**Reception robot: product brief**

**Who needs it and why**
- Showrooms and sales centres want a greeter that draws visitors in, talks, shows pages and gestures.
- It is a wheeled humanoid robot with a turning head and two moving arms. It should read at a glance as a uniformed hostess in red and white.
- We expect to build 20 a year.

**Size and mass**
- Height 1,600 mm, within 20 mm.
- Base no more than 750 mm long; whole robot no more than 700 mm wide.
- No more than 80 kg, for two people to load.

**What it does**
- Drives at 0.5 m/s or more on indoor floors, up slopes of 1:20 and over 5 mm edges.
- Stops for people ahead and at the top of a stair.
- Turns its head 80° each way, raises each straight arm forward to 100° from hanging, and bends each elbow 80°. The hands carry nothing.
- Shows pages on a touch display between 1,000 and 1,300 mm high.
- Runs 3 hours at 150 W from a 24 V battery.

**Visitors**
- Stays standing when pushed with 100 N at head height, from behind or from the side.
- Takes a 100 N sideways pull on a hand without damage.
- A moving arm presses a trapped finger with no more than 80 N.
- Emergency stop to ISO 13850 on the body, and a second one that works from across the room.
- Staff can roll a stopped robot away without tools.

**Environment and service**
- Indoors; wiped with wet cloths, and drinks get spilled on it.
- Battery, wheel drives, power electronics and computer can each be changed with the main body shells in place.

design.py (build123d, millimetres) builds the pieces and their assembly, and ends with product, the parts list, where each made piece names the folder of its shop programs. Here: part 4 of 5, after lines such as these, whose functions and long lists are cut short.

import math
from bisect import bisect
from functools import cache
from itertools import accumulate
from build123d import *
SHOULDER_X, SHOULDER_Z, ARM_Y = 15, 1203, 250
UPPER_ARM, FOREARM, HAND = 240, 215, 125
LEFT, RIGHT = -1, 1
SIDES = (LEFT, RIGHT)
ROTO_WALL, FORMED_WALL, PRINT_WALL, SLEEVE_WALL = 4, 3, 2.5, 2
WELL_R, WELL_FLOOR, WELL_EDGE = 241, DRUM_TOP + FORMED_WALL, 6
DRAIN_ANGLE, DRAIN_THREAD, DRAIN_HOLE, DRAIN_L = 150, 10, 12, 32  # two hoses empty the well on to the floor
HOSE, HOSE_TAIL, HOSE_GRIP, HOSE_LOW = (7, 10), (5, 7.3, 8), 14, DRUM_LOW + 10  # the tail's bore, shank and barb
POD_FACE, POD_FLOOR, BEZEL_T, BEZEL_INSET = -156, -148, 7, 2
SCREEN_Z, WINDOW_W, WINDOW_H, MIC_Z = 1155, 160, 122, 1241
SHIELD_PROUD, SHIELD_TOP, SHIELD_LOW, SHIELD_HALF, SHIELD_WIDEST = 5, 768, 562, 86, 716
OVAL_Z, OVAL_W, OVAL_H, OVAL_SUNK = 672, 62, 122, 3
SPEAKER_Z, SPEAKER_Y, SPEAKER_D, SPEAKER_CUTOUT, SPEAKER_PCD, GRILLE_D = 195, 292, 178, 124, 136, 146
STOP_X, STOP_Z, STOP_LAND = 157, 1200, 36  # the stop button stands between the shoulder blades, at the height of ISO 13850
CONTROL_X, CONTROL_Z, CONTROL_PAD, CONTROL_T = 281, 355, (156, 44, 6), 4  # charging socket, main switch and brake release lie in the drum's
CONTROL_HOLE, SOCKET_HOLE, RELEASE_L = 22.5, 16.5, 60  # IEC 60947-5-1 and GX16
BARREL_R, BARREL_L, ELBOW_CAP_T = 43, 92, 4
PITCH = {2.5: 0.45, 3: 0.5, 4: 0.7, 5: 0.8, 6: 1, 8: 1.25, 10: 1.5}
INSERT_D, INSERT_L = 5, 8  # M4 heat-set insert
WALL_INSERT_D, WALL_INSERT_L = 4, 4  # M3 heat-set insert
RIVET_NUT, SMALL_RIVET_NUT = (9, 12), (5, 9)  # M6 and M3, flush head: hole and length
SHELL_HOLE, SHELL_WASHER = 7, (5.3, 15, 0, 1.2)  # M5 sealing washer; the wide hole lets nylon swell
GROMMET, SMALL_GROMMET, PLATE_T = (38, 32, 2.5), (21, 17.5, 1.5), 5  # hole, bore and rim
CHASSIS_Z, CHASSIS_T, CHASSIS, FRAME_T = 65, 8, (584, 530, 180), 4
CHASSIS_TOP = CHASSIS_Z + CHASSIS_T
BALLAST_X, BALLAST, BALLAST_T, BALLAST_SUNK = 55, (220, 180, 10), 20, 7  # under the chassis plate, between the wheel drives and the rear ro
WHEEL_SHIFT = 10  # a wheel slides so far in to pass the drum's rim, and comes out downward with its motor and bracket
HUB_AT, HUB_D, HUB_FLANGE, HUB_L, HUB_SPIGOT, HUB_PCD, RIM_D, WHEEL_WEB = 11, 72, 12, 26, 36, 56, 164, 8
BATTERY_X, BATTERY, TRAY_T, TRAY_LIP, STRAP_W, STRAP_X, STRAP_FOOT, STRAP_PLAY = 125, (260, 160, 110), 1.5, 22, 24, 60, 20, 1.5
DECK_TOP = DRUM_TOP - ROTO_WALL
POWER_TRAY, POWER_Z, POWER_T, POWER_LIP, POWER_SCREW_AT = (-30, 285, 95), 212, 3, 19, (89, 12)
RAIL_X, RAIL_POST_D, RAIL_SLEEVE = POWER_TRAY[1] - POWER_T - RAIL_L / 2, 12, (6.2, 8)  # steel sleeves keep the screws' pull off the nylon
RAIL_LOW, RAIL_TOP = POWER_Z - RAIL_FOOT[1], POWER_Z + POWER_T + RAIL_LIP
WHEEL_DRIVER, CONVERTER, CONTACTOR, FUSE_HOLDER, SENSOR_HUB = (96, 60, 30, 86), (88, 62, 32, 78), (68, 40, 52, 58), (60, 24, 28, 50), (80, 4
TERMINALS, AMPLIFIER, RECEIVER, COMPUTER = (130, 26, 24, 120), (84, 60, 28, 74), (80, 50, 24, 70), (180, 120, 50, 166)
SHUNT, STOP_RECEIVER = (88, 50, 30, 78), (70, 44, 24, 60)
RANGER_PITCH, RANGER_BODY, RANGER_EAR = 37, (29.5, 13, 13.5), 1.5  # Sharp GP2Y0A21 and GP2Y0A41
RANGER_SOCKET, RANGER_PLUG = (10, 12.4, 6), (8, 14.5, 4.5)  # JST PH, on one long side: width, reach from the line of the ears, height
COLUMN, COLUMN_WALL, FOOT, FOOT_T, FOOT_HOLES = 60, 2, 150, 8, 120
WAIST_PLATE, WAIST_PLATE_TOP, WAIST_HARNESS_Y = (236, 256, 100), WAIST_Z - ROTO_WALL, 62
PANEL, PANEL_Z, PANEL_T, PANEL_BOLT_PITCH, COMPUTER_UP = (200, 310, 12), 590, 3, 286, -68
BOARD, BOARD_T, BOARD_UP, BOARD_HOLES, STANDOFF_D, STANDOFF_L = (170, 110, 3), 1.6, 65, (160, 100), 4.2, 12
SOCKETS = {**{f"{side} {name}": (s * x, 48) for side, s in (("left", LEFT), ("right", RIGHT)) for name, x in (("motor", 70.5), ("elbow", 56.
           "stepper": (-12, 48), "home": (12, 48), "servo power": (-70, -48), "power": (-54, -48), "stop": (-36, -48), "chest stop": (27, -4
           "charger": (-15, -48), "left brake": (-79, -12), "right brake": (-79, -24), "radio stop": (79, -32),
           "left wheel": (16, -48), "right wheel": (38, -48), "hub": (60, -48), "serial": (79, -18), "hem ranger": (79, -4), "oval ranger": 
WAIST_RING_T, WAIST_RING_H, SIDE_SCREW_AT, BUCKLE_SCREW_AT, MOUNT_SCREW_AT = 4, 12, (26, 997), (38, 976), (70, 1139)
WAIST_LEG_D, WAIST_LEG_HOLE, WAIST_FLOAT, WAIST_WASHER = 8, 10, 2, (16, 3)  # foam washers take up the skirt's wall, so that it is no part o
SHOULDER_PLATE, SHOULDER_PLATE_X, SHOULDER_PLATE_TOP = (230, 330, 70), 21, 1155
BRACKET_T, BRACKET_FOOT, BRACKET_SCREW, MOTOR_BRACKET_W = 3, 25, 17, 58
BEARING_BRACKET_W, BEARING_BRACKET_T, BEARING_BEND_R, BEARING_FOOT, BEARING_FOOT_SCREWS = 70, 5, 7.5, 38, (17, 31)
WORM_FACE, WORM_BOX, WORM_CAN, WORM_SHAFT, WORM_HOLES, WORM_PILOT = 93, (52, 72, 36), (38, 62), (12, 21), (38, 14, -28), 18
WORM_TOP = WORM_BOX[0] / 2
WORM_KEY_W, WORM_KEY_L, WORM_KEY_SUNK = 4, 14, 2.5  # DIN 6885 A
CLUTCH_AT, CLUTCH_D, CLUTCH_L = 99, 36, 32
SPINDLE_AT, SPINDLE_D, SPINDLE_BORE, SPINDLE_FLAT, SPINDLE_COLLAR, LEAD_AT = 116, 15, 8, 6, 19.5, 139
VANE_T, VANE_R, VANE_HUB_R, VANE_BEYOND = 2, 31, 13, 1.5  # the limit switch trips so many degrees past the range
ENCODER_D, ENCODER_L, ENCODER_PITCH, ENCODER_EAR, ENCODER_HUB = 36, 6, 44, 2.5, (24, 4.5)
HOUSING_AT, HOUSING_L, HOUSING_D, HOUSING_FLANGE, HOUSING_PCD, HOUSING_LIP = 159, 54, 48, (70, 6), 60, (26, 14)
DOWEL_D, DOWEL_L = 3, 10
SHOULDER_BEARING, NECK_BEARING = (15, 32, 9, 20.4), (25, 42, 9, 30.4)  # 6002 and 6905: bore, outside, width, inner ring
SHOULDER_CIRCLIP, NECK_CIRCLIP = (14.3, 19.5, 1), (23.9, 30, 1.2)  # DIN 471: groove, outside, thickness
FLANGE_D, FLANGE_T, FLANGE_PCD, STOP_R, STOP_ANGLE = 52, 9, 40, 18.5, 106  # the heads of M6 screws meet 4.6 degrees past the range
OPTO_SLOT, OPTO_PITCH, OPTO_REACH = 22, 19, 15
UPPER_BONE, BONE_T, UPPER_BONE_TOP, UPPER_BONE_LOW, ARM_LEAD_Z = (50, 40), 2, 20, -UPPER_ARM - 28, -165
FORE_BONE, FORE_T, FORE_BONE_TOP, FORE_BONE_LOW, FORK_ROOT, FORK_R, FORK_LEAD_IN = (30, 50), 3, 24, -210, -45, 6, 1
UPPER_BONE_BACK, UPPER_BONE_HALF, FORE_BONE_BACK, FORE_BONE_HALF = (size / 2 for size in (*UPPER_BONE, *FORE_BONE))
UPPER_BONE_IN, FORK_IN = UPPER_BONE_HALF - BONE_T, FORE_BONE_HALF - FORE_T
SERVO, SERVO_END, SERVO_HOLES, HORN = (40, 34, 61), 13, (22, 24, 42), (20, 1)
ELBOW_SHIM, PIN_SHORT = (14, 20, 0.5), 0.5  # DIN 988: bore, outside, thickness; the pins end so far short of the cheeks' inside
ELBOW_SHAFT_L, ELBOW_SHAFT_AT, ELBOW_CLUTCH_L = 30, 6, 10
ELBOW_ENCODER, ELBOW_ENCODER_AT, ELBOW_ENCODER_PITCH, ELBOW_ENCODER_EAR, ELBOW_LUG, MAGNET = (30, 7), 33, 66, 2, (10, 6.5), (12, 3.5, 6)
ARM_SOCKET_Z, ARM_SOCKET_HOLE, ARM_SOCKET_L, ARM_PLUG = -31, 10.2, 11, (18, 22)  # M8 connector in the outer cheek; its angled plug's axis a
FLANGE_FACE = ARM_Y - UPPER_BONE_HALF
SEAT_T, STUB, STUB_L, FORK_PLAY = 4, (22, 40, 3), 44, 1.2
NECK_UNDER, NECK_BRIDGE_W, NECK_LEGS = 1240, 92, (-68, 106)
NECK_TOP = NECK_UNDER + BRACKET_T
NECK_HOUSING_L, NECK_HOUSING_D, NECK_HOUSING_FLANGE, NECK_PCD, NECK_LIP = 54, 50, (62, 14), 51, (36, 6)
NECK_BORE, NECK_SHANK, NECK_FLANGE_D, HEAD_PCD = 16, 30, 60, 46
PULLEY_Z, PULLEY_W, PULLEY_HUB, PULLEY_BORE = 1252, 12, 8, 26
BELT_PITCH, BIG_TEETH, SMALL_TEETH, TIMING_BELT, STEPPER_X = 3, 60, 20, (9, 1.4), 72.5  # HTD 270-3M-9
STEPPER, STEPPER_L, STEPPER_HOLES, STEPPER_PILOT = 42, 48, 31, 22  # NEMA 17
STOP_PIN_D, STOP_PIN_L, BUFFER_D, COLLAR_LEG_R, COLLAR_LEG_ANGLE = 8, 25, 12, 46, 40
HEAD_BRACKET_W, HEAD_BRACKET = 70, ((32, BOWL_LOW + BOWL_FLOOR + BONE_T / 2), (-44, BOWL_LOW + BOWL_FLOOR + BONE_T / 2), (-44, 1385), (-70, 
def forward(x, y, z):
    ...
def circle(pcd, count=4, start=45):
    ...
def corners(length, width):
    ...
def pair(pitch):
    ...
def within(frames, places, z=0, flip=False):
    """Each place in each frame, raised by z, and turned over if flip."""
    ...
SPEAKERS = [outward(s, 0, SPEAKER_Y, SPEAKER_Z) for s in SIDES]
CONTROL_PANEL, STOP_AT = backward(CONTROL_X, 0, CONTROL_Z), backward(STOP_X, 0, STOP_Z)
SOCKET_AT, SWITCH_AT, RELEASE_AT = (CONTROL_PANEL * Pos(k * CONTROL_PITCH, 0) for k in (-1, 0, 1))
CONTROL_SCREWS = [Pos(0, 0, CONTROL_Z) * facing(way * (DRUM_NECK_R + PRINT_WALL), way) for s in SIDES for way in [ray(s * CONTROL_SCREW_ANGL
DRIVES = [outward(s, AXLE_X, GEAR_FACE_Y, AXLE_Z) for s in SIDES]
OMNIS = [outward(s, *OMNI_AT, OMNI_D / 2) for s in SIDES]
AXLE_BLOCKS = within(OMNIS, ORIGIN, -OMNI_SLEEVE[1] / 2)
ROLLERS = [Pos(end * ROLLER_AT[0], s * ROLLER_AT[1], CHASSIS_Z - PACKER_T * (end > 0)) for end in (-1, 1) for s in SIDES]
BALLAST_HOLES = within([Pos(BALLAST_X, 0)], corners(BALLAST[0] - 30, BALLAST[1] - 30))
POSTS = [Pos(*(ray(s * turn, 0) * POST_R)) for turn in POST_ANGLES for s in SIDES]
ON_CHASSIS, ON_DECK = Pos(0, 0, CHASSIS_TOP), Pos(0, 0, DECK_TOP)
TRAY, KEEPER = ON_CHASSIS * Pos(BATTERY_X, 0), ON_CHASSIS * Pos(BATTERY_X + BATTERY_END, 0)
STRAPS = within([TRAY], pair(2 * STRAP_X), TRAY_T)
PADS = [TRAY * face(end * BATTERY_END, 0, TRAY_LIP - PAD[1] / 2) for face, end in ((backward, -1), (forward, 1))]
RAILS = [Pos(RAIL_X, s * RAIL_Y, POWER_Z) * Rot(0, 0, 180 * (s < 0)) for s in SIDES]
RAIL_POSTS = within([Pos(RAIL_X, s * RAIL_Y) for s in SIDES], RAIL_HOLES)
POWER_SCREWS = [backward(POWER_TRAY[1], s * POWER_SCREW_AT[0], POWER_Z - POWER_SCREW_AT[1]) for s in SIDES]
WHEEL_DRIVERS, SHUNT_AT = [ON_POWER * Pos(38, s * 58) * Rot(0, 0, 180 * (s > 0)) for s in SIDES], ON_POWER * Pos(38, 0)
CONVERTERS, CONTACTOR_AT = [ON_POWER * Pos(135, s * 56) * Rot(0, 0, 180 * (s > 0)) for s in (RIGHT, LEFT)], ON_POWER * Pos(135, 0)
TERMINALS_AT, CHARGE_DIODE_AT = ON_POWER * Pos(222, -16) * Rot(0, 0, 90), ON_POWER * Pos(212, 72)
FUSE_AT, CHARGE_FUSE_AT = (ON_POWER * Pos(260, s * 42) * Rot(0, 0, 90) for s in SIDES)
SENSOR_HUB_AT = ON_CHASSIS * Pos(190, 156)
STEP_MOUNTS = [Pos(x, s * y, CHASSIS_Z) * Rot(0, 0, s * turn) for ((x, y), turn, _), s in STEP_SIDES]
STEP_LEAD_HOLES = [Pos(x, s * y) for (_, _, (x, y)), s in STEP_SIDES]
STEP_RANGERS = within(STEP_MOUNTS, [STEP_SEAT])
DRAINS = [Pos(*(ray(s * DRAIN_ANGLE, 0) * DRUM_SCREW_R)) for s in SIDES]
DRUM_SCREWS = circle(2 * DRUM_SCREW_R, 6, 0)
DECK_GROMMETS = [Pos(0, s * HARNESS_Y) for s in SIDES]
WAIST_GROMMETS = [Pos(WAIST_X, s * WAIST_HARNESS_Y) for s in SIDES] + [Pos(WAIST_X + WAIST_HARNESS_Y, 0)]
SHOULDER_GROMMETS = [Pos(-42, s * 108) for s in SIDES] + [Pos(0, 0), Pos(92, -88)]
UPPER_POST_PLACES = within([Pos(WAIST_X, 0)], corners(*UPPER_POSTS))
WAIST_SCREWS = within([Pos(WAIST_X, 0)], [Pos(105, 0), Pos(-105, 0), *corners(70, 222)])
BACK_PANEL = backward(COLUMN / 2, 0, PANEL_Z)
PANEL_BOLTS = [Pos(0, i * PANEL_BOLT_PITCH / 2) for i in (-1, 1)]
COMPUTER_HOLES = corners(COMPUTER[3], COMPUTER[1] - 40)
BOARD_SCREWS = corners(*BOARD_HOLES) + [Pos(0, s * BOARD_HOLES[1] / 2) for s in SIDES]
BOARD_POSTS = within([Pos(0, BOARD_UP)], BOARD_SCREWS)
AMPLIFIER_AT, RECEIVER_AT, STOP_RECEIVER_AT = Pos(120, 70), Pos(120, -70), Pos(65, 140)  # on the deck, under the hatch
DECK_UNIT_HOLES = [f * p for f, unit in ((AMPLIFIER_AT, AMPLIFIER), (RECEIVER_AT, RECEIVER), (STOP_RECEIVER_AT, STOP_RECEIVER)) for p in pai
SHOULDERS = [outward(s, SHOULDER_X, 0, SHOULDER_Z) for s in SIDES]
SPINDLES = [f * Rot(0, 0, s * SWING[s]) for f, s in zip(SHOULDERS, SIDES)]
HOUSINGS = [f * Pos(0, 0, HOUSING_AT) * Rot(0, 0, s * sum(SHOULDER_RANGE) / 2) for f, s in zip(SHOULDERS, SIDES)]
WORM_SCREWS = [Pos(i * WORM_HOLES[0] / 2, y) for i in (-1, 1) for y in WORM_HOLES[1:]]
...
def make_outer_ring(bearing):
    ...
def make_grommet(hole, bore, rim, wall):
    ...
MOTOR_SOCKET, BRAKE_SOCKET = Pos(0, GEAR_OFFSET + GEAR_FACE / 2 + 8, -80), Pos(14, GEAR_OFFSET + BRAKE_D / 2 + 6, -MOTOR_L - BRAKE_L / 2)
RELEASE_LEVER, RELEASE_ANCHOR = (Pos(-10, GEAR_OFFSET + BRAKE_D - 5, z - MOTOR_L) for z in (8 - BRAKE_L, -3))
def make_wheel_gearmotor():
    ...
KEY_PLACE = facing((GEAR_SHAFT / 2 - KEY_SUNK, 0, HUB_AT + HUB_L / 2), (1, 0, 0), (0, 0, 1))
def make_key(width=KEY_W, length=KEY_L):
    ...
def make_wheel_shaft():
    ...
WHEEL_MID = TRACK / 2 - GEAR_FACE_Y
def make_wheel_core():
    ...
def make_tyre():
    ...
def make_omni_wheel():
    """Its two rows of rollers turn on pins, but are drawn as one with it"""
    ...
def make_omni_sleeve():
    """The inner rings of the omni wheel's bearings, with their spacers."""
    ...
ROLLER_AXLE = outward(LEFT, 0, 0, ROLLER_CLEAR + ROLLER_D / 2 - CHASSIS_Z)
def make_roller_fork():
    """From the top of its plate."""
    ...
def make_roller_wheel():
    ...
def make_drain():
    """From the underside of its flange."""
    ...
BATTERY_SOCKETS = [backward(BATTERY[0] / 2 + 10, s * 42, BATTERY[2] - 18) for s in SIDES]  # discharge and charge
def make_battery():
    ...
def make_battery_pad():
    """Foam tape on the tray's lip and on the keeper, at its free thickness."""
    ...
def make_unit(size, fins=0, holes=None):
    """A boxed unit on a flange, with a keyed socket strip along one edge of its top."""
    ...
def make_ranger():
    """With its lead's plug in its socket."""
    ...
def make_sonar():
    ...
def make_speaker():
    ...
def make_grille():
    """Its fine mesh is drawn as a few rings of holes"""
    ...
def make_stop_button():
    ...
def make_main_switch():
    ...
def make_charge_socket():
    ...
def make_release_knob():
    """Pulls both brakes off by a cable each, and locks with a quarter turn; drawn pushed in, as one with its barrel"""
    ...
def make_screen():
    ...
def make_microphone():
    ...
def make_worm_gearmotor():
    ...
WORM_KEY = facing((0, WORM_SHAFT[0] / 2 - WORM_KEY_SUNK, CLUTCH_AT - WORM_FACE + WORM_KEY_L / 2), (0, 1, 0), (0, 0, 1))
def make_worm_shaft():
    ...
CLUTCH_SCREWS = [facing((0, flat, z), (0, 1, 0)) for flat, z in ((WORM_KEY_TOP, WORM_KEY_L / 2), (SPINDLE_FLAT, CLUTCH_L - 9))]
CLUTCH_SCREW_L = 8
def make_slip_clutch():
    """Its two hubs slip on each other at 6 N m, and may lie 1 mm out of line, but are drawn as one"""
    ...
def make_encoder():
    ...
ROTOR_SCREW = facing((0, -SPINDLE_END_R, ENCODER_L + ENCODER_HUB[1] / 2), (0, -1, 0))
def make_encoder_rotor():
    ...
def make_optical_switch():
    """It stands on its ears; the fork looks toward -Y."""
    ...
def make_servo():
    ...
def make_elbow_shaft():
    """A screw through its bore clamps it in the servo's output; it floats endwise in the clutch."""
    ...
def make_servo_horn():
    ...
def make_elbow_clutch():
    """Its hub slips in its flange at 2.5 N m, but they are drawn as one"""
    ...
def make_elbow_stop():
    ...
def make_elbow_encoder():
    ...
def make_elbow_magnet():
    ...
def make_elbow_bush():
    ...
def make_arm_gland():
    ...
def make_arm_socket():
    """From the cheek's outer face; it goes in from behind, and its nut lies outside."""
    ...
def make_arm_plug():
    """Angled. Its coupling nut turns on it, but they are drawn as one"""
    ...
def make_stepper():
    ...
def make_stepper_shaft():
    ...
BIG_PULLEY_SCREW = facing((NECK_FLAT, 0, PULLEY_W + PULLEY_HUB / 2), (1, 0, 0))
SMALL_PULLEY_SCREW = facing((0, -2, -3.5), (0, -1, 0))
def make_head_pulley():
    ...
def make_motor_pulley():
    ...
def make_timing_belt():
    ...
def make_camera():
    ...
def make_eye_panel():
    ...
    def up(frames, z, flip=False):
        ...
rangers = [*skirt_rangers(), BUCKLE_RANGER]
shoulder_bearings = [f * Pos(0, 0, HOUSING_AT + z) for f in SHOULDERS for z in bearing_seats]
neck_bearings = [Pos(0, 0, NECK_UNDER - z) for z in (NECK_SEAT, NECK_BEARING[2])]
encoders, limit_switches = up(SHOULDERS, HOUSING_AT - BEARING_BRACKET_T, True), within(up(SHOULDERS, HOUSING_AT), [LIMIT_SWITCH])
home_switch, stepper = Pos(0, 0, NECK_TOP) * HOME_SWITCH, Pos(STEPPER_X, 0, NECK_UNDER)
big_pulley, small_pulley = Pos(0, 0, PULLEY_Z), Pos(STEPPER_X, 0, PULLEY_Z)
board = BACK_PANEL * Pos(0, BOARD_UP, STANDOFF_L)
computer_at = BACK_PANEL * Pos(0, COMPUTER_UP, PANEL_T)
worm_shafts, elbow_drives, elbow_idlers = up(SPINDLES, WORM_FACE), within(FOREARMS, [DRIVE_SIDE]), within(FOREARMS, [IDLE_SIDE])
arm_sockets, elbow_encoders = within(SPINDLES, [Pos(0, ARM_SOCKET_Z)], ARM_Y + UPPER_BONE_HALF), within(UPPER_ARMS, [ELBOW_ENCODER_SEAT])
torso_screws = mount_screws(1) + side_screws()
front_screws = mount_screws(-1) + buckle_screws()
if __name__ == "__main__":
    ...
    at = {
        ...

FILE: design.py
        "Ballast screw": up(BALLAST_HOLES, CHASSIS_Z - BALLAST_T + BALLAST_SUNK, True),
        "Chassis screw": up(POSTS + RAIL_POSTS, CHASSIS_Z, True), "Drain": up(DRAINS, WELL_FLOOR),
        "Post screw": up(POSTS, DECK_TOP) + up(UPPER_POST_PLACES, WAIST_PLATE_TOP - PLATE_T, True) + up(UPPER_POST_PLACES, SHOULDER_PLATE_TOP),
        "Column screw": up(corners(FOOT_HOLES, FOOT_HOLES), DECK_TOP - PLATE_T, True), "Drum screw": up(DRUM_SCREWS, WELL_FLOOR + SHELL_WASHER[3]),
        "Wall insert": drum_inserts() + skirt_inserts(), "Door screw": door_screws(), "Switch panel screw": CONTROL_SCREWS,
        "Grommet": up(DECK_GROMMETS, DECK_TOP) + up(WAIST_GROMMETS, WAIST_PLATE_TOP) + up(SHOULDER_GROMMETS, SHOULDER_PLATE_TOP),
        "Small grommet": up(STEP_LEAD_HOLES + DRAINS, CHASSIS_TOP), "Sonar": sonar_places(), "Sonar sleeve": sonar_places(), "Speaker screw": within(SPEAKERS, circle(SPEAKER_PCD), 2),
        "Control nut": up([STOP_AT], -FORMED_WALL, True) + up([SWITCH_AT], -CONTROL_T, True) + up([CHEST_STOP_AT], -PRINT_WALL, True), "Socket nut": up([SOCKET_AT, RELEASE_AT], -CONTROL_T, True),
        "Rivet nut": within([BACK_PANEL], PANEL_BOLTS), "Panel screw": within([BACK_PANEL], PANEL_BOLTS, PANEL_T),
        "Panel unit screw": within([computer_at], COMPUTER_HOLES, 2), "Deck unit screw": within([ON_DECK], DECK_UNIT_HOLES, 2),
        "Standoff": within([BACK_PANEL], BOARD_POSTS), "Board screw": within([board], BOARD_SCREWS, BOARD_T),
        "Skirt screw": up(WAIST_SCREWS, WAIST_RING_LOW + WAIST_RING_T), "Skirt washer": up(WAIST_SCREWS, WAIST_RING_LOW, True), "Hatch screw": hatch_screws(),
        "Shield screw": up(shield_screws(), SHIELD_PROUD - OVAL_SUNK), "Ranger screw": within(rangers[:1], pair(RANGER_PITCH), 0, True) + within(rangers[1:2], pair(RANGER_PITCH), RANGER_EAR),
        "Buckle ranger screw": within([BUCKLE_RANGER], pair(RANGER_PITCH), RANGER_EAR),
        "Belt screw": belt_screws(), "Insert": insert_places(front_screws + torso_screws) + up(POWER_SCREWS, -POWER_T),
        "Front screw": up(front_screws, SEAT_T), "Torso screw": torso_screws,
        "Mount screw": up(MOUNT_HOLES[-1] + MOUNT_HOLES[1], SHOULDER_PLATE_TOP), "Screen screw": within([SCREEN], SCREEN_HOLES, 1.5),
        "Collar screw": up(COLLAR_LEGS, NECK_UNDER, True), "Lead bush": within(up(SPINDLES, SPINDLE_AT), [LEAD_HOLE]),
        "Block screw": within(ARM_BLOCKS, BLOCK_THREAD[:1], BONE_T), "Arm gland": up(SPINDLES, FLANGE_FACE), "Arm socket nut": arm_sockets, "Arm plug": arm_sockets,
        "Rotor screw": within(encoders, [ROTOR_SCREW], 4), "Worm key": within(worm_shafts, [WORM_KEY]),
        "Housing dowel": within(SHOULDERS, DOWELS, HOUSING_AT + DOWEL_L / 2, True),
        "Drive foot screw": up(DRIVE_FOOT_HOLES, PLATE_T), "Worm screw": within(SHOULDERS, WORM_SCREWS, WORM_FACE + BRACKET_T),
        "Clutch screw": within(up(SPINDLES, CLUTCH_AT), CLUTCH_SCREWS, CLUTCH_SCREW_L), "Housing screw": within(up(SHOULDERS, HOUSING_AT), circle(HOUSING_PCD), HOUSING_FLANGE[1]),
        "Stop screw": within(HOUSINGS, HOUSING_STOPS, HOUSING_L) + within(SPINDLES, [FLANGE_STOP], FLANGE_FACE - FLANGE_T, True),
        "Encoder screw": within(encoders, pair(ENCODER_PITCH), ENCODER_EAR), "Switch screw": within([*limit_switches, home_switch], pair(OPTO_PITCH), 3),
        "Flange screw": within(SPINDLES, circle(FLANGE_PCD), ARM_Y + UPPER_BONE_HALF), "Servo screw": within(ELBOWS, SERVO_SCREWS, UPPER_BONE_HALF),
        "Elbow bush": within(ELBOWS, BOTH_WAYS, UPPER_BONE_HALF), "Elbow shaft": up(elbow_drives, ELBOW_SHAFT_AT), "Elbow clutch": up(elbow_drives, PIN_OUT),
        "Horn screw": within(elbow_drives, PIN_SCREWS, PIN_OUT + ELBOW_CLUTCH_L), "Pin screw": within(elbow_idlers, PIN_SCREWS, PIN_OUT),
        "Shaft screw": up(elbow_drives, ELBOW_SHAFT_AT + ELBOW_SHAFT_L), "Elbow stop": within(UPPER_ARMS, [ELBOW_STOP], FORE_BONE_HALF - UPPER_BONE_HALF - FORE_BONE[1]),
        "Elbow magnet": up(elbow_idlers, PIN_OUT), "Elbow encoder": elbow_encoders, "Lug screw": within(elbow_encoders, pair(ELBOW_ENCODER_PITCH), ELBOW_ENCODER_EAR),
        "Upper cover screw": within(UPPER_ARMS, UPPER_SEATS + CAP_SEATS, SEAT_T),
        "Forearm screw": within(FOREARMS, FORE_SEATS, SEAT_T), "Mitten screw": within(FOREARMS, HAND_SEATS, SEAT_T),
        "Elbow cap": within(ELBOWS, BOTH_WAYS, BARREL_L / 2 - ELBOW_CAP_T),
        "Neck bridge screw": up(NECK_FOOT_HOLES, SHOULDER_PLATE_TOP + BRACKET_T), "Neck housing screw": up(circle(NECK_PCD), NECK_TOP),
        "Stepper screw": up(STEPPER_SCREWS, NECK_TOP), "Stop pin": up(BUFFERS, NECK_TOP), "Stop pin nut": up(BUFFERS, NECK_UNDER, True),
        "Flag screw": within([big_pulley], FLAG_SCREWS, PULLEY_W + VANE_T),
        "Head pulley screw": within([big_pulley], [BIG_PULLEY_SCREW], 6), "Motor pulley screw": within([small_pulley], [SMALL_PULLEY_SCREW], 4),
        "Head screw": up(circle(HEAD_PCD), HEAD_BRACKET[0][1] + BONE_T / 2), "Head unit screw": up(HEAD_UNIT_HOLES, -BONE_T, True),
        "Helmet screw": within([HEAD], SEAM_SCREWS + BACK_SCREWS),
    }
    cap, button, tapping = cache(make_cap_screw), cache(make_button_screw), cache(make_tapping_screw)

    def placed(piece, places):
        return [place * piece for place in places]

    assembly = Compound(children=[
        # chassis
        Location() * make_chassis_plate(),  # Chassis plate-1
        Location() * make_ballast_plate(),  # Ballast plate-1
        *placed(cap(6, 20), at["Ballast screw"]),  # Ballast screw
        *placed(make_clinch_nut(5), at["M5 clinch nut"]),  # M5 clinch nut
        *placed(make_wheel_bracket(), DRIVES),  # Wheel bracket
        *placed(cap(6, 12), at["Wheel bracket screw"]),  # Wheel bracket screw
        *placed(make_wheel_gearmotor(), DRIVES),  # Wheel gearmotor
        *placed(make_wheel_shaft(), DRIVES),  # Wheel shaft
        *placed(cap(6, 16), at["Gearhead screw"]),  # Gearhead screw
        *placed(make_key(), within(DRIVES, [KEY_PLACE])),  # Key
        *placed(make_wheel_hub(), up(DRIVES, HUB_AT)),  # Wheel hub
        *placed(make_ring(6.4, 18, 0, 1.6), up(DRIVES, HUB_AT + HUB_L)),  # Hub washer
        *placed(cap(6, 12), at["Hub screw"]),  # Hub screw
        *placed(make_wheel_core(), up(DRIVES, WHEEL_MID)),  # Wheel core
        *placed(make_tyre(), up(DRIVES, WHEEL_MID)),  # Tyre
        *placed(cap(6, 20), at["Wheel screw"]),  # Wheel screw
        *placed(make_axle_block(), AXLE_BLOCKS),  # Axle block
        *placed(cap(6, 35), at["Axle block screw"]),  # Axle block screw
        *placed(make_omni_wheel(), OMNIS),  # Omni wheel
        *placed(make_omni_sleeve(), OMNIS),  # Omni sleeve
        *placed(cap(8, 60), at["Axle screw"]),  # Axle screw
        *placed(make_roller_fork(), ROLLERS),  # Roller fork
        *placed(make_roller_wheel(), within(ROLLERS, [ROLLER_AXLE])),  # Roller wheel

        *placed(make_roller_packer(), ROLLERS[2:]),  # Roller packer
        *placed(button(5, 12), at["Roller screw"]),  # Roller screw
        TRAY * make_battery_tray(),  # Battery tray-1
        TRAY * Pos(0, 0, TRAY_T) * make_battery(),  # Battery-1
        *placed(make_battery_strap(), STRAPS),  # Battery strap
        *placed(make_battery_pad(), PADS),  # Battery pad
        *placed(cap(4, 8), at["Strap screw"]),  # Strap screw
        KEEPER * make_battery_keeper(),  # Battery keeper-1
        *placed(cap(4, 6), at["Keeper screw"]),  # Keeper screw
        *placed(make_rail_post(), up(RAIL_POSTS, CHASSIS_TOP)),  # Rail post
        *placed(make_tray_rail(), RAILS),  # Tray rail
        *placed(make_ring(*RAIL_SLEEVE, RAIL_LOW - RAIL_TOP, 0), at["Rail screw"]),  # Rail sleeve
        *placed(cap(6, 35), at["Rail screw"]),  # Rail screw
        Location() * make_power_tray(),  # Power tray-1
        *placed(button(4, 10), at["Power tray screw"]),  # Power tray screw
        *placed(make_unit(WHEEL_DRIVER, 7), WHEEL_DRIVERS),  # Wheel driver
        *placed(make_unit(CONVERTER, 7), CONVERTERS),  # Converter
        CONTACTOR_AT * make_unit(CONTACTOR),  # Contactor-1
        FUSE_AT * make_unit(FUSE_HOLDER),  # Fuse holder-1
        CHARGE_FUSE_AT * make_unit(FUSE_HOLDER),  # Charge fuse holder-1
        CHARGE_DIODE_AT * make_unit(FUSE_HOLDER),  # Charge diode-1
        SHUNT_AT * make_unit(SHUNT, 7),  # Shunt regulator-1
        SENSOR_HUB_AT * make_unit(SENSOR_HUB),  # Sensor hub-1
        TERMINALS_AT * make_unit(TERMINALS),  # Terminal block-1
        *placed(cap(4, 8), at["Base unit screw"]),  # Base unit screw
        *placed(make_step_mount(), STEP_MOUNTS),  # Step mount
        *placed(cap(3, 10), at["Step mount screw"]),  # Step mount screw
        *placed(make_ranger(), STEP_RANGERS),  # Step ranger
        *placed(tapping(8), at["Step ranger screw"]),  # Step ranger screw
        *placed(make_base_post(), up(POSTS, CHASSIS_TOP)),  # Base post
        *placed(cap(6, 20), at["Chassis screw"]),  # Chassis screw
        *placed(cap(6, 16), at["Post screw"]),  # Post screw
        Pos(0, 0, DECK_TOP) * make_deck(),  # Deck-1
        *placed(make_grommet(*GROMMET, PLATE_T), at["Grommet"]),  # Grommet
        *placed(make_grommet(*SMALL_GROMMET, CHASSIS_T), at["Small grommet"]),  # Small grommet
        # drum
        Location() * make_drum(),  # Drum-1
        *placed(make_ring(3, WALL_INSERT_D, -WALL_INSERT_L, 0), at["Wall insert"]),  # Wall insert
        Location() * make_hem_ring(),  # Hem ring-1
        *placed(make_ring(*SHELL_WASHER), up(DRUM_SCREWS, WELL_FLOOR)),  # Drum washer
        *placed(button(5, 16), at["Drum screw"]),  # Drum screw
        *placed(make_drain(), at["Drain"]),  # Drain
        *placed(make_ring(*HOSE, HOSE_LOW, WELL_FLOOR - DRAIN_L + HOSE_GRIP), DRAINS),  # Drain hose
        *placed(make_grommet(*SMALL_GROMMET, ROTO_WALL), at["Sonar sleeve"]),  # Sonar sleeve
        *placed(make_sonar(), at["Sonar"]),  # Sonar
        *placed(make_speaker(), SPEAKERS),  # Speaker
        *placed(button(3, 6), at["Speaker screw"]),  # Speaker screw
        *placed(make_grille(), SPEAKERS),  # Grille
        Location() * make_door(),  # Door-1
        *placed(button(3, 6), at["Door screw"]),  # Door screw
        Location() * make_switch_panel(),  # Switch panel-1
        *placed(button(3, 6), at["Switch panel screw"]),  # Switch panel screw
        *placed(make_stop_button(), [STOP_AT, CHEST_STOP_AT]),  # Stop button
        SWITCH_AT * make_main_switch(),  # Main switch-1
        SOCKET_AT * make_charge_socket(),  # Charge socket-1
        RELEASE_AT * make_release_knob(),  # Release knob-1
        *placed(make_nut(22, 27, 4), at["Control nut"]),  # Control nut
        *placed(make_nut(16, 19, 3), at["Socket nut"]),  # Socket nut
        # column
        Pos(0, 0, DECK_TOP) * make_column_foot(),  # Column foot-1
        Pos(0, 0, DECK_TOP + FOOT_T) * make_column_tube(),  # Column tube-1
        Pos(0, 0, WAIST_PLATE_TOP) * make_waist_plate(),  # Waist plate-1
        *placed(cap(8, 14), at["Column screw"]),  # Column screw
        BACK_PANEL * make_board_panel(),  # Board panel-1
        *placed(make_ring(6, RIVET_NUT[0], -RIVET_NUT[1], 0), at["Rivet nut"]),  # Rivet nut
        *placed(cap(6, 12), at["Panel screw"]),  # Panel screw
        *placed(make_clinch_nut(4), at["M4 clinch nut"]),  # M4 clinch nut
        computer_at * make_unit(COMPUTER, 15, COMPUTER_HOLES),  # Computer-1
        *placed(cap(4, 8), at["Panel unit screw"]),  # Panel unit screw
        ON_DECK * AMPLIFIER_AT * make_unit(AMPLIFIER, 7),  # Amplifier-1
        ON_DECK * RECEIVER_AT * make_unit(RECEIVER),  # Receiver-1
        ON_DECK * STOP_RECEIVER_AT * make_unit(STOP_RECEIVER),  # Stop receiver-1
        *placed(cap(4, 8), at["Deck unit screw"]),  # Deck unit screw
        *placed(make_ring(3, STANDOFF_D, 0, STANDOFF_L), at["Standoff"]),  # Standoff
        board * make_controller_board(),  # Controller board-1
        *placed(cap(3, 6), at["Board screw"]),  # Board screw
        *placed(make_chest_post(), up(UPPER_POST_PLACES, WAIST_PLATE_TOP)),  # Chest post
        # skirt
        Location() * make_skirt(),  # Skirt-1
        *placed(make_ring(WAIST_LEG_D, WAIST_WASHER[0], 0, WAIST_WASHER[1]), at["Skirt washer"]),  # Skirt washer
        *placed(cap(4, 16), at["Skirt screw"]),  # Skirt screw
        Location() * make_hatch(),  # Hatch-1
        *placed(button(3, 6), at["Hatch screw"]),  # Hatch screw
        Location() * make_ranger_holder(),  # Ranger holder-1
        Location() * make_shield(),  # Shield-1
        *placed(button(3, 6), at["Shield screw"]),  # Shield screw
        Location() * make_oval(),  # Oval-1
        *placed(make_ranger(), rangers),  # Ranger
        *placed(tapping(8), at["Ranger screw"]),  # Ranger screw
        *placed(tapping(6.5), at["Buckle ranger screw"]),  # Buckle ranger screw
        # torso
        Location() * make_waist_ring(),  # Waist ring-1
        Pos(0, 0, SHOULDER_PLATE_TOP) * make_shoulder_plate(),  # Shoulder plate-1
        Location() * make_chest_mount(),  # Chest mount-1
        Location() * make_back_mount(),  # Back mount-1
        *placed(tapping(16), at["Mount screw"]),  # Mount screw
        *placed(make_ring(4, INSERT_D, -INSERT_L, 0), at["Insert"]),  # Insert
        Location() * make_torso_front(),  # Torso front-1
        Location() * make_torso_back(),  # Torso back-1
        Location() * make_left_seam_strip(),  # Left seam strip-1
        Location() * make_right_seam_strip(),  # Right seam strip-1
        *placed(button(4, 16), at["Front screw"]),  # Front screw
        *placed(button(4, 12), at["Torso screw"]),  # Torso screw
        Location() * make_chest_pod(),  # Chest pod-1
        SCREEN * make_screen(),  # Screen-1
        *placed(tapping(9.5), at["Screen screw"]),  # Screen screw
        Location() * make_bezel(),  # Bezel-1
        forward(POD_FACE - BEZEL_T + 3, 0, MIC_Z) * make_microphone(),  # Microphone-1
        Location() * make_belt(),  # Belt-1
        *placed(button(3, 8), at["Belt screw"]),  # Belt screw
        Location() * make_buckle(),  # Buckle-1
        BUCKLE * make_buckle_window(),  # Buckle window-1
        # shoulders
        *placed(make_motor_bracket(), up(SHOULDERS, WORM_FACE)),  # Motor bracket
        *placed(make_worm_gearmotor(), up(SHOULDERS, WORM_FACE)),  # Worm gearmotor
        *placed(make_worm_shaft(), worm_shafts),  # Worm output
        *placed(make_key(WORM_KEY_W, WORM_KEY_L), at["Worm key"]),  # Worm key
        *placed(button(4, 10), at["Worm screw"]),  # Worm screw
        *placed(make_slip_clutch(), up(SPINDLES, CLUTCH_AT)),  # Slip clutch
        *placed(make_set_screw(5, CLUTCH_SCREW_L), at["Clutch screw"]),  # Clutch screw
        *placed(make_bearing_bracket(), up(SHOULDERS, HOUSING_AT)),  # Bearing bracket
        *placed(cap(5, 10), at["Drive foot screw"]),  # Drive foot screw
        *placed(make_shoulder_housing(), HOUSINGS),  # Shoulder housing
        *placed(cap(4, 10), at["Housing screw"]),  # Housing screw
        *placed(make_dowel(), at["Housing dowel"]),  # Housing dowel
        *placed(make_outer_ring(SHOULDER_BEARING), shoulder_bearings),  # Shoulder outer ring
        *placed(make_inner_ring(SHOULDER_BEARING), shoulder_bearings),  # Shoulder inner ring
        *placed(make_shoulder_spacer(), up(HOUSINGS, SHOULDER_BEARING[2])),  # Shoulder spacer
        *placed(make_shoulder_spindle(), up(SPINDLES, SPINDLE_AT)),  # Shoulder spindle
        *placed(make_circlip(SHOULDER_CIRCLIP), up(SPINDLES, HOUSING_AT)),  # Shoulder circlip
        *placed(cap(6, 8), at["Stop screw"]),  # Stop screw
        *placed(make_ring(6, 8, -3, 1.5), at["Lead bush"]),  # Lead bush
        *placed(make_encoder(), encoders),  # Encoder
        *placed(make_encoder_rotor(), encoders),  # Encoder rotor
        *placed(make_set_screw(3, 4), at["Rotor screw"]),  # Rotor screw
        *placed(cap(3, 6), at["Encoder screw"]),  # Encoder screw
        *placed(make_limit_vane(), [f * Pos(0, 0, VANE_AT + VANE_T * (s < 0)) * Rot(0, 180 * (s < 0), 0) for f, s in zip(SPINDLES, SIDES)]),  # Limit vane
        *placed(make_optical_switch(), [*limit_switches, home_switch]),  # Optical switch
        *placed(cap(3, 6), at["Switch screw"]),  # Switch screw
        # arms
        *placed(make_arm_channel(), UPPER_ARMS),  # Arm channel
        *placed(make_ring(3, SMALL_RIVET_NUT[0], -SMALL_RIVET_NUT[1], 0), at["Arm rivet nut"]),  # Arm rivet nut
        *placed(make_grommet(*SMALL_GROMMET, BONE_T), at["Arm grommet"]),  # Arm grommet
        *placed(make_arm_block(), ARM_BLOCKS),  # Arm block
        *placed(button(3, 8), at["Block screw"]),  # Block screw
        *placed(cap(5, 50), at["Flange screw"]),  # Flange screw
        *placed(make_arm_gland(), at["Arm gland"]),  # Arm gland
        *placed(make_arm_socket(), arm_sockets),  # Arm socket
        *placed(make_nut(10, 13, 2.5), at["Arm socket nut"]),  # Arm socket nut
        *placed(make_arm_plug(), at["Arm plug"]),  # Arm plug
        *placed(make_servo(), ELBOWS),  # Elbow servo
        *placed(button(2.5, 6), at["Servo screw"]),  # Servo screw
        *placed(make_servo_horn(), elbow_drives),  # Servo horn
        *placed(make_elbow_bush(), at["Elbow bush"]),  # Elbow bush
        *placed(make_elbow_stop(), at["Elbow stop"]),  # Elbow stop
        *placed(make_forearm_channel(), FOREARMS),  # Forearm channel
        *placed(make_ring(*ELBOW_SHIM[:2], -ELBOW_SHIM[2], 0), up(elbow_idlers, FORK_IN)),  # Elbow shim
        *placed(make_elbow_pin(), within(FOREARMS, BOTH_WAYS, PIN_OUT, True)),  # Elbow pin
        *placed(make_elbow_shaft(), at["Elbow shaft"]),  # Elbow shaft
        *placed(cap(3, 35), at["Shaft screw"]),  # Shaft screw
        *placed(make_elbow_clutch(), at["Elbow clutch"]),  # Elbow clutch
        *placed(button(3, 16), at["Horn screw"]),  # Horn screw
        *placed(button(3, 6), at["Pin screw"]),  # Pin screw
        *placed(make_elbow_magnet(), at["Elbow magnet"]),  # Elbow magnet
        *placed(make_elbow_encoder(), at["Elbow encoder"]),  # Elbow encoder
        *placed(tapping(8), at["Lug screw"]),  # Lug screw
        UPPER_ARMS[0] * make_left_shoulder_cap(),  # Left shoulder cap-1
        UPPER_ARMS[1] * make_right_shoulder_cap(),  # Right shoulder cap-1
        *placed(make_shoulder_cover(), [UPPER_ARMS[0], UPPER_ARMS[1] * Rot(0, 0, 180)]),  # Shoulder cover
        *placed(make_upper_sleeve(), UPPER_ARMS),  # Upper sleeve
        *placed(button(3, 12), at["Upper cover screw"]),  # Upper cover screw
        *placed(make_elbow_cap(), at["Elbow cap"]),  # Elbow cap
        *placed(make_forearm_sleeve(), FOREARMS),  # Forearm sleeve
        *placed(button(3, 8), at["Forearm screw"]),  # Forearm screw
        FOREARMS[0] * Pos(0, 0, -FOREARM) * make_left_mitten(),  # Left mitten-1
        FOREARMS[1] * Pos(0, 0, -FOREARM) * make_right_mitten(),  # Right mitten-1
        *placed(tapping(16), at["Mitten screw"]),  # Mitten screw
        # neck
        Pos(0, 0, SHOULDER_PLATE_TOP) * make_neck_bridge(),  # Neck bridge-1
        *placed(cap(5, 8), at["Neck bridge screw"]),  # Neck bridge screw
        Pos(0, 0, NECK_UNDER) * Rot(180, 0, 0) * make_neck_housing(),  # Neck housing-1
        *placed(button(4, 10), at["Neck housing screw"]),  # Neck housing screw
        *placed(make_outer_ring(NECK_BEARING), neck_bearings),  # Neck outer ring
        *placed(make_inner_ring(NECK_BEARING), neck_bearings),  # Neck inner ring
        neck_bearings[0] * Pos(0, 0, NECK_BEARING[2]) * make_neck_spacer(),  # Neck spacer-1
        Pos(0, 0, NECK_LOW) * make_neck_spindle(),  # Neck spindle-1
        neck_bearings[0] * make_circlip(NECK_CIRCLIP),  # Neck circlip-1
        Pos(0, 0, NECK_UNDER) * make_pulley_spacer(),  # Pulley spacer-1
        big_pulley * make_head_pulley(),  # Head pulley-1
        *placed(make_set_screw(4, 6), at["Head pulley screw"]),  # Head pulley screw
        big_pulley * Pos(0, 0, PULLEY_W) * make_home_flag(),  # Home flag-1
        *placed(cap(3, 8), at["Flag screw"]),  # Flag screw
        *placed(make_shoulder_screw(STOP_PIN_D, STOP_PIN_L, 6, 11, 13, 5.5), at["Stop pin"]),  # Stop pin
        *placed(make_ring(STOP_PIN_D, BUFFER_D, 0, STOP_PIN_L), at["Stop pin"]),  # Buffer
        *placed(make_lock_nut(6, 10, 5.2, 7), at["Stop pin nut"]),  # Stop pin nut
        Location() * make_collar(),  # Collar-1
        *placed(tapping(13), at["Collar screw"]),  # Collar screw
        stepper * make_stepper(),  # Stepper-1
        stepper * make_stepper_shaft(),  # Stepper shaft-1
        *placed(cap(3, 6), at["Stepper screw"]),  # Stepper screw
        small_pulley * make_motor_pulley(),  # Motor pulley-1
        *placed(make_set_screw(3, 4), at["Motor pulley screw"]),  # Motor pulley screw
        big_pulley * Pos(0, 0, (PULLEY_W - TIMING_BELT[0]) / 2) * make_timing_belt(),  # Timing belt-1
        # head
        HEAD * make_chin_bowl(),  # Chin bowl-1
        Location() * make_head_bracket(),  # Head bracket-1
        *placed(cap(4, 16), at["Head screw"]),  # Head screw
        HEAD_UNITS[0] * make_camera(),  # Camera-1
        HEAD_UNITS[1] * make_eye_panel(),  # Eye panel-1
        *placed(cap(3, 8), at["Head unit screw"]),  # Head unit screw
        HEAD * make_helmet_front(),  # Helmet front-1
        HEAD * make_helmet_back(),  # Helmet back-1
        HEAD * make_visor(),  # Visor-1
        HEAD * make_crest(),  # Crest-1
        *placed(tapping(9.5), at["Helmet screw"]),  # Helmet screw
    ])

    # ============================================================ cables
    def spot(place, x=0, y=0, z=0):
        return [round(v, 3) for v in (place * Pos(x, y, z)).position]

    def run(d, corners, body="frame", bend=5):
        """The points of a cable that follows corners on one body, each rounded to so many diameters where there is room."""
        corners = [Vector(*p) for p in corners]
        legs = [b - a for a, b in zip(corners, corners[1:])]
        wanted = [0, *(bend * d * math.tan(math.radians(a.get_angle(b)) / 2) for a, b in zip(legs, legs[1:])), 0]
        room = [1, *(min(1, leg.length / max(a + b, 1e-6)) for leg, a, b in zip(legs, wanted, wanted[1:])), 1]
        cut = [t * min(a, b) for t, a, b in zip(wanted, room, room[1:])]
        points = []
        for start, leg, a, b in zip(corners, legs, cut, cut[1:]):
            for along in (a, leg.length - b) if leg.length - a - b > 1 else (a if not points else leg.length - b,):
                points.append([body, spot(Pos(start + leg.normalized() * along)), [round(v, 4) for v in leg.normalized()]])
        return points

    def lead(d, *corners, finish="black rubber", then=()):
        return {"d": d, "finish": finish, "through": (run(d, corners) if corners else []) + list(then)}

    def port(place, size, along):
        """On the socket strip of a boxed unit."""
        return spot(place, along, size[1] / 2 - 7, size[2])

    def rise(point, z):
        """From a point straight up or down to z."""
        return [point, (*point[:2], z)]

    def stand(point, x):
        """From a point straight ahead or back to x."""
        return [point, (x, *point[1:])]

    def hop(d, a, b, z, **more):
        return lead(d, *rise(a, z), *rise(b, z)[::-1], **more)

    def slot(grommet, k):
        """One of eight places side by side in a grommet."""
        return spot(grommet * (circle(22, 7, 0)[k] if k < 7 else Pos(0, 0)))[:2]

    def socket_of(name):
        return spot(board, *SOCKETS[name], BOARD_T)

    def through_deck(side, k, z, top):
        return [(*slot(DECK_GROMMETS[side > 0], k), level) for level in (z, top)]

    def from_base(side, k, z, end, x):
        """Up through the deck, round the side of the computer, and into a socket."""
        return [*through_deck(side, k, z, 450), (x, side * 135, end[2]), *stand(end, x)[::-1]]

    def to_torso(side, k, start, x, top):
        """Out of a socket on the column, and up through the waist plate."""
        return [*stand(start, x), (x, start[1], 780), *((*slot(WAIST_GROMMETS[side > 0], k), z) for z in (900, top))]

    def through_shoulders(side, k, top):
        return [(*slot(SHOULDER_GROMMETS[side > 0], k), z) for z in (1110, top)]

    def terminal(along):
        return port(TERMINALS_AT, TERMINALS, along)

    def hub(along):
        return port(SENSOR_HUB_AT, SENSOR_HUB, along)

    def computer(along):
        return port(computer_at, COMPUTER, along)

    def amplifier(along):
        return port(ON_DECK * AMPLIFIER_AT, AMPLIFIER, along)

    def behind(place, depth, up, x):
        return stand(spot(place, 0, up, -depth), x)

    def sonar(k, up, reach):
        return [spot(sonar_places()[k], 0, up, z) for z in (-18, -18 - reach)]

    def ranger_tail(place, beyond=3.6):
        """Out of a ranger's plug, to where its flat lead may turn."""
        return [spot(place, 0, -RANGER_PLUG[1] - k, RANGER_PLUG[2] / 2) for k in (0, beyond)]

    def step_lead(k, z, *via):
        """From a step ranger's plug under the chassis to its grommet, and up and on to the hub."""
        tail = ranger_tail(STEP_RANGERS[k])
        return lead(1.2, *tail, *rise(spot(STEP_LEAD_HOLES[k], 0, 0, tail[1][2]), z), *((*p, z) for p in via), *rise(hub(5 * k - 22), z)[::-1])

    def off_tray(start, lane, z, top, turn=-135):
        """From a unit forward along the power tray, and round the loop that lets the tray come out of the door with all its leads on."""
        return [*rise(start, z), *([(start[0] - 60, lane, z)] if abs(start[1] - lane) > 0.1 else []), (turn, lane, z), (turn, lane, top)]

    def to_battery(start, z, socket, y):
        """From a unit over the power tray's lip, and down to a plug at the battery's end."""
        end = spot(TRAY * Pos(0, 0, TRAY_T) * socket, y)
        return [*rise(start, z), (300, end[1], z), *stand(end, 300)[::-1]]

    def fuse(along):
        return port(FUSE_AT, FUSE_HOLDER, along)

    def converter(k, along):
        return port(CONVERTERS[k], CONVERTER, along)

    def driver(k, along):
        return port(WHEEL_DRIVERS[k], WHEEL_DRIVER, along)

    live = "red rubber"
    stop_grommets = [tuple(grommets[-1].position)[:2] for grommets in (WAIST_GROMMETS, SHOULDER_GROMMETS)]
    cables = [
        # battery, fuses, main switch and contactor: 4 mm2 singles
        lead(4.5, *to_battery(fuse(-8), 268, BATTERY_SOCKETS[0], -6), finish=live),
        lead(4.5, *off_tray(fuse(8), -5, 290, CONTROL_Z, -60), spot(SWITCH_AT, -5, 0, -42), finish=live),
        lead(4.5, *off_tray(terminal(21), 5, 290, CONTROL_Z, -60), spot(SWITCH_AT, 5, 0, -42), finish=live),
        lead(4.5, *to_battery(terminal(-8), 278, BATTERY_SOCKETS[0], 6)),
        *(hop(4.5, terminal(a), port(CONTACTOR_AT, CONTACTOR, b), z, finish=live) for a, b, z in ((27, 16, 282), (33, 4, 286))),
        lead(3, *off_tray(terminal(-49), -72, 268, 120, -56), (-44, -88, 120), *rise(spot(at["Strap screw"][0], 2.6, 0, 4), 120)[::-1], finish="#3f9a3a rubber"),  # bonds the chassis to 0 V
        # charging: socket, fuse, diode and battery; the socket's third pole goes to the brake release's contact and to the board
        lead(5, *off_tray(port(CHARGE_FUSE_AT, FUSE_HOLDER, -8), -12, 284, CONTROL_Z - 3, -60), (120, -12, CONTROL_Z - 3), *behind(SOCKET_AT, 22, -3, 200)[::-1]),
        hop(5, port(CHARGE_FUSE_AT, FUSE_HOLDER, 8), port(CHARGE_DIODE_AT, FUSE_HOLDER, -8), 266),
        lead(5, *to_battery(port(CHARGE_DIODE_AT, FUSE_HOLDER, 8), 274, BATTERY_SOCKETS[1], 0)),
        lead(2.5, *behind(SOCKET_AT, 22, 3, 150), *from_base(LEFT, 1, CONTROL_Z + 3, socket_of("charger"), 70)),
        lead(2.5, *behind(RELEASE_AT, RELEASE_L, 4, 205), (205, 0, CONTROL_Z + 16), *stand(spot(SOCKET_AT, 4, 1, -22), 205)[::-1]),
        # 24 V to drivers, shunt regulator, converters and board; the motors' leads also reach when a drive is let down
        *(hop(6, terminal(a), end, z) for a, end, z in ((-35, driver(0, 25), 272), (42, driver(1, -25), 272), (14, port(SHUNT_AT, SHUNT, 20), 278),
                                                        (49, converter(0, -25), 266), (-26, converter(1, 25), 266))),
        lead(7, *off_tray(terminal(-42), -46, 286, 345), *from_base(LEFT, 0, 345, socket_of("power"), 100)),
        *(lead(7, *off_tray(driver(k, 0), s * 35, 275, 205, -220), (-72, s * 35, 205), (-72, s * 95, 205), *rise(spot(DRIVES[k] * MOTOR_SOCKET), 205)[::-1])
          for k, s in enumerate(SIDES)),
        *(lead(3.5, *rise(spot(drive * BRAKE_SOCKET), z), *from_base(LEFT, k, z, socket_of(f"{side} brake"), 75))
          for side, drive, k, z in zip(("left", "right"), DRIVES, (4, 3), (376, 382))),
        # 12 V
        lead(5, *off_tray(converter(1, -20), -26, 280, 353), *from_base(LEFT, 5, 353, socket_of("servo power"), 88)),
        lead(5, *off_tray(converter(0, 0), 46, 286, 345), *from_base(RIGHT, 3, 345, computer(70), 110)),
        lead(4, *off_tray(converter(0, 10), 41, 282, 351), *through_deck(RIGHT, 1, 351, 455), *rise(amplifier(22), 455)[::-1]),
        lead(4, *off_tray(converter(0, 20), 26, 280, 356), *through_deck(RIGHT, 7, 356, 770), (*slot(WAIST_GROMMETS[1], 3), 900), (*slot(WAIST_GROMMETS[1], 3), 1030),
             (-70, 5, 1106), spot(SCREEN, -5, 1106 - SCREEN_Z, -10)),
        # stop circuit, wheel drivers' signals and sensor hub; a button's contact block unclips when the torso's back or the chest pod comes off
        lead(4, *stand(socket_of("stop"), 122), (122, -36, 780), (*stop_grommets[0], 900), (*stop_grommets[0], 1030), (*stop_grommets[1], 1100),
             (*stop_grommets[1], STOP_Z), (STOP_X - 34, -55, STOP_Z), spot(STOP_AT, -9, 0, -34)),
        lead(4, *stand(socket_of("chest stop"), 110), (110, 27, 780), *((*slot(WAIST_GROMMETS[2], 2), z) for z in (900, 990)), (-70, 12, 990),
             *stand(spot(CHEST_STOP_AT, -4, 0, -42), -70)[::-1]),
        lead(3.5, *rise(port(ON_DECK * STOP_RECEIVER_AT, STOP_RECEIVER, 0), 470), (75, 135, socket_of("radio stop")[2]), *stand(socket_of("radio stop"), 75)[::-1]),
        lead(4, *off_tray(port(CONTACTOR_AT, CONTACTOR, -14), 13, 288, 360), *from_base(LEFT, 2, 360, socket_of("coil"), 112)),

        lead(4, *off_tray(driver(0, -25), -20, 266, 366), *from_base(RIGHT, 4, 366, socket_of("left wheel"), 90)),
        lead(4, *off_tray(driver(1, 25), 20, 266, 371), *from_base(RIGHT, 5, 371, socket_of("right wheel"), 82)),
        lead(4, *rise(hub(26), 330), (120, 160, 330), *from_base(RIGHT, 6, 330, socket_of("hub"), 74)),
        step_lead(0, 104, (-56, 0), (-56, 150), (140, 150)), step_lead(1, 106, (-200, -20), (-53, -20), (-53, 150), (140, 150)),
        step_lead(2, 108, (-200, 20), (-50, 20), (-50, 150), (140, 150)), step_lead(3, 110, (30, -150), (-47, -150), (-47, 150), (140, 150)), step_lead(4, 112),
        step_lead(5, 114, (160, -152), (-44, -152), (-44, 150), (140, 150)), step_lead(6, 116),
        # the sonars hang on two chains
        *(lead(3, *sonar(k, -4, 22), *sonar(k + 1, 4, 22)[::-1]) for k in (0, 1, 2, 3, 5, 7)),
        lead(3, *sonar(6, -4, 22), *((266, s * 128, 312) for s in SIDES), *sonar(7, 4, 22)[::-1]),
        *(lead(3, *sonar(a, -4, 22), *sonar(b, 4, 22)[::-1]) for a, b in ((9, 0), (10, 5), (4, 11), (8, 12))),  # to and from the flanks
        lead(3, *sonar(11, -4, 22), (0, 150, 225), *rise(hub(14), 225)[::-1]),
        lead(3, *sonar(12, -4, 22), *rise(hub(20), 135)[::-1]),
        # sound, and the computer's line to the board
        lead(4, spot(SPEAKERS[0], 0, 35, -42), (0, -250, 270), (-40, -200, 350), *through_deck(LEFT, 6, 350, 448), (100, -100, 448), *rise(amplifier(-20), 448)[::-1]),
        lead(4, spot(SPEAKERS[1], 0, 35, -42), (0, 250, 270), (-40, 200, 350), *through_deck(RIGHT, 2, 350, 462), *rise(amplifier(8), 462)[::-1]),
        lead(3.5, *stand(computer(34), 118), *stand(socket_of("serial"), 118)[::-1]),
        lead(3.5, *stand(computer(22), 114), *rise(amplifier(-6), 480)[::-1]),
        lead(3.5, *stand(computer(-46), 120), *rise(port(ON_DECK * RECEIVER_AT, RECEIVER, 0), 480)[::-1]),
        # forward rangers, on flat leads; those of oval and buckle are laid from inside, and hang out of their holes until the ranger is plugged on
        *(lead(1.2, tail[0], *stand(tail[1], x), (-60, 130, z), (66, 130, end[2]), *stand(end, 66)[::-1])
          for tail, x, z, end in zip(map(ranger_tail, rangers), (-165, -135), (600, 700), (socket_of("hem ranger"), socket_of("oval ranger")))),
        lead(1.2, *to_torso(LEFT, 3, socket_of("buckle ranger"), 115, 1010), (-80, 0, 1010), *stand(ranger_tail(BUCKLE_RANGER)[1], -104)[::-1], ranger_tail(BUCKLE_RANGER)[0]),
        # screen and microphone
        lead(6, *to_torso(RIGHT, 4, computer(58), 130, 1030), (-62, -5, 1106), spot(SCREEN, 5, 1106 - SCREEN_Z, -10)),
        lead(3, *to_torso(RIGHT, 2, computer(46), 130, 1040), (-75, 0, 1116), (-130, 0, 1116), (-130, 0, MIC_Z), (POD_FACE - BEZEL_T + 8, 0, MIC_Z)),
        # neck
        lead(4, *to_torso(LEFT, 1, socket_of("stepper"), 105, 1030), (7, 0, 1100), (7, 0, 1169), (STEPPER_X, 0, 1169), (STEPPER_X, 0, NECK_UNDER - STEPPER_L - 4)),
        lead(3, *to_torso(RIGHT, 5, socket_of("home"), 105, 1030), *through_shoulders(RIGHT, 4, 1200), (-82, 60, 1258), (-82, 0, 1258), spot(home_switch, 0, 4, 15)),
    ]
    # The camera's and the eyes' leads twist in the neck spindle.
    for d, k, along, y, place in ((4, 2, -70, -3, HEAD_UNITS[0]), (3, 7, -58, 3, HEAD_UNITS[1])):
        cables.append(lead(d, *to_torso(LEFT, k, computer(along), 130, 1030), (-3, y, 1100), (-3, y, 1170),
                           then=run(d, [(0, y, 1290), (0, y, 1350), *stand(spot(place), -20)[::-1]], "head")))
    # Two Bowden cables lead from the release knob to the levers of the wheel brakes.
    for s, drive in zip(SIDES, DRIVES):
        start, anchor = spot(RELEASE_AT, 3 * s, -2, -RELEASE_L), spot(drive * RELEASE_ANCHOR)
        sheath = [*stand(start, 168), *([(168, -80, 378)] if s < 0 else []), (168, s * 165, 345), (30, s * 222, 320), (anchor[0], s * 196, 290), (anchor[0], s * 196, anchor[2]), anchor]
        cables += [lead(5, then=run(5, sheath, bend=10)), lead(1.5, anchor, spot(drive * RELEASE_LEVER, 0, 0, 3), finish="steel")]
    # An elbow's lead is four loose wires of 0.25 mm2 in a braid. From its plug behind the shoulder cover they pass the arm block and a gland in the spindle's flange,
    # are drawn through the spindle before their contacts go into the board's plug, and hang in a loop beside it.
    # In the arm, the socket's wires run down to the servo, and the bus goes on from there to the encoder.
    for side, s, shoulder, spindle, arm, switch, plug, encoder in zip(("left", "right"), SIDES, SHOULDERS, SPINDLES, UPPER_ARMS, limit_switches, arm_sockets, elbow_encoders):
        in_spindle = [spot(spindle, s * 17, -22, LEAD_AT - 1.4), spot(spindle, 0, -22, LEAD_AT - 1.4), spot(spindle, 0, 2.4, LEAD_AT - 1.4), spot(spindle, 0, 2.4, HOUSING_AT),
                      spot(spindle, 0, 0, HOUSING_AT + HOUSING_L), spot(spindle, 0, 0, ARM_Y - 2), spot(spindle, 0, 9, ARM_Y + 14),  # a bow gives the slack to draw the plug off
                      *(spot(plug, 0, y, ARM_PLUG[0]) for y in (9 - ARM_SOCKET_Z, ARM_PLUG[1]))]
        servo_top = SERVO[2] - SERVO_END + 5 - UPPER_ARM
        in_arm = [spot(plug, 0, 0, -ARM_SOCKET_L), *(spot(arm, *p) for p in ((0, 0, ARM_SOCKET_Z), (0, 0, -100), (6, 0, -140), (6, 0, servo_top)))]
        to_encoder = [*(spot(arm, *p) for p in ((-4, 0, servo_top), (-4, 0, ARM_LEAD_Z), (-4, -31, ARM_LEAD_Z), (-4, -31, ARM_LEAD_Z - 30))),
                      *(spot(encoder, 0, ELBOW_ENCODER[0] / 2 + k, ELBOW_ENCODER[1] / 2) for k in (8, 2))]
        can = spot(shoulder, 0, WORM_TOP - 6 - WORM_BOX[1] - WORM_CAN[1], WORM_FACE - WORM_BOX[2] / 2)
        rim = shoulder * Pos(0, 0, HOUSING_AT - BEARING_BRACKET_T - ENCODER_L / 2) * Rot(0, 0, -s * 45)
        cables += [
            lead(4, *to_torso(s, 0, socket_of(f"{side} motor"), 80, 1010), *rise(can, 1060)[::-1]),
            lead(3, *to_torso(s, 6 if s < 0 else 1, socket_of(f"{side} elbow"), 86, 1030), *through_shoulders(s, 7, 1232), (-42, s * 127, 1232), then=run(3, in_spindle, f"{side} upper arm")),
            *(lead(3, then=run(3, corners, f"{side} upper arm")) for corners in (in_arm, to_encoder)),
            lead(3.5, *to_torso(s, 5 if s < 0 else 7, socket_of(f"{side} encoder"), 92, 1030), *through_shoulders(s, 0, 1250), spot(rim, 0, 48), spot(rim, 0, ENCODER_D / 2)),
            lead(3, *to_torso(s, 4 if s < 0 else 6, socket_of(f"{side} limit"), 98, 1030), *through_shoulders(s, 6 if s > 0 else 1, 1245), spot(switch, 0, 0, 60), spot(switch, 0, 0, OPTO_SLOT + 6)),
        ]

    # ============================================================ product
    RED, WHITE, SILVER, BLACK = "#c8140c paint", "#f4f1ea paint", "#b9bbbe paint", "#151515 paint"
    STEEL, SHEET_ALU, ALU = "mild steel S235", "aluminium 5052-H32", "aluminium 6061-T6"

    def made(material, finish, *names, **more):
        return {name: {"folder": name.lower().replace(" ", "_"), "material": material, "finish": finish, **more} for name in names}

    def standard(size, *names):
        return {name: {"bought": size} for name in names}

    def unit(what, finish, material, grams, *threads, **more):
        return {"bought": what, "finish": finish, "material": material, "grams": grams, **({"threads": sum(threads, [])} if threads else {}), **more}

    def thread(places, d, z0, z1, male=False, pitch=None):
        return [{"male": male, "d": d, "pitch": pitch or PITCH[d], "from": spot(p, 0, 0, z0), "to": spot(p, 0, 0, z1)} for p in places]

    def copies(name, *numbers):
        return [f"{name}-{n}" for n in numbers or range(1, len(at[name]) + 1)]

    def share(name, k, count=None):
        """The copies of a piece that belong to side k (1 left, 2 right)."""
        each = count or len(at[name]) // 2
        return copies(name, *range((k - 1) * each + 1, k * each + 1))

    def one(k, *names):
        return [f"{name}-{k}" for name in names]

    def way(place, x=0, y=0, z=1):
        return [round(v, 6) for v in (place * Pos(x, y, z)).position - place.position]

    def put(names, come=(0, 0, 1), travel=60):
        return {"put": [names] if isinstance(names, str) else names, "from": list(come), "travel": travel}

    def fit(names, travel=30):
        """Steps that bring screws and the like in along their own axes."""
        ways = {}
        for copy in copies(names) if isinstance(names, str) else names:
            name, _, number = copy.rpartition("-")
            ways.setdefault(tuple(way(at[name][int(number) - 1])), []).append(copy)
        return [put(group, come, travel) for come, group in ways.items()]

    def group(name, *steps):
        return {"group": name, "steps": [s for step in steps for s in (step if isinstance(step, list) else [step])]}

    def pressed(name, *hosts):
        """Press joins of the copies of a piece, in their order; hosts are (copy, how many it takes)."""
        return [[f"{name}-{n}", host, "press"] for n, host in enumerate((host for host, count in hosts for _ in range(count)), 1)]

    def first(*names):
        return {"put": list(names)}

    UP, DOWN, AHEAD, BEHIND = (0, 0, 1), (0, 0, -1), (-1, 0, 0), (1, 0, 0)
    HANDS = {1: "Left", 2: "Right"}

    def drive_steps(k, side):
        out, inward = (0, side, 0), (0, -side, 0)
        return [group(f"wheel drive {k}", first(f"Wheel bracket-{k}"), put(one(k, "Wheel gearmotor", "Wheel shaft"), inward), fit(share("Gearhead screw", k)),
                      put(f"Key-{k}", way(DRIVES[k - 1] * KEY_PLACE), 20), put(f"Wheel hub-{k}", out), put(f"Hub washer-{k}", out), fit(share("Hub screw", k)),
                      put(one(k, "Wheel core", "Tyre"), out), fit(share("Wheel screw", k))),
                {"put": [f"@wheel drive {k}"], "path": [[0, 0, -FRAME_T], [0, -side * WHEEL_SHIFT, 0], [0, 0, -180]]}, *fit(share("Wheel bracket screw", k))]

    def omni_steps(k, side):
        return [group(f"omni wheel {k}", first(f"Axle block-{k}"), put(one(k, "Omni wheel", "Omni sleeve"), (0, side, 0)), fit(share("Axle screw", k), 70)),
                put(f"@omni wheel {k}", DOWN, 80), *fit(share("Axle block screw", k), 45)]
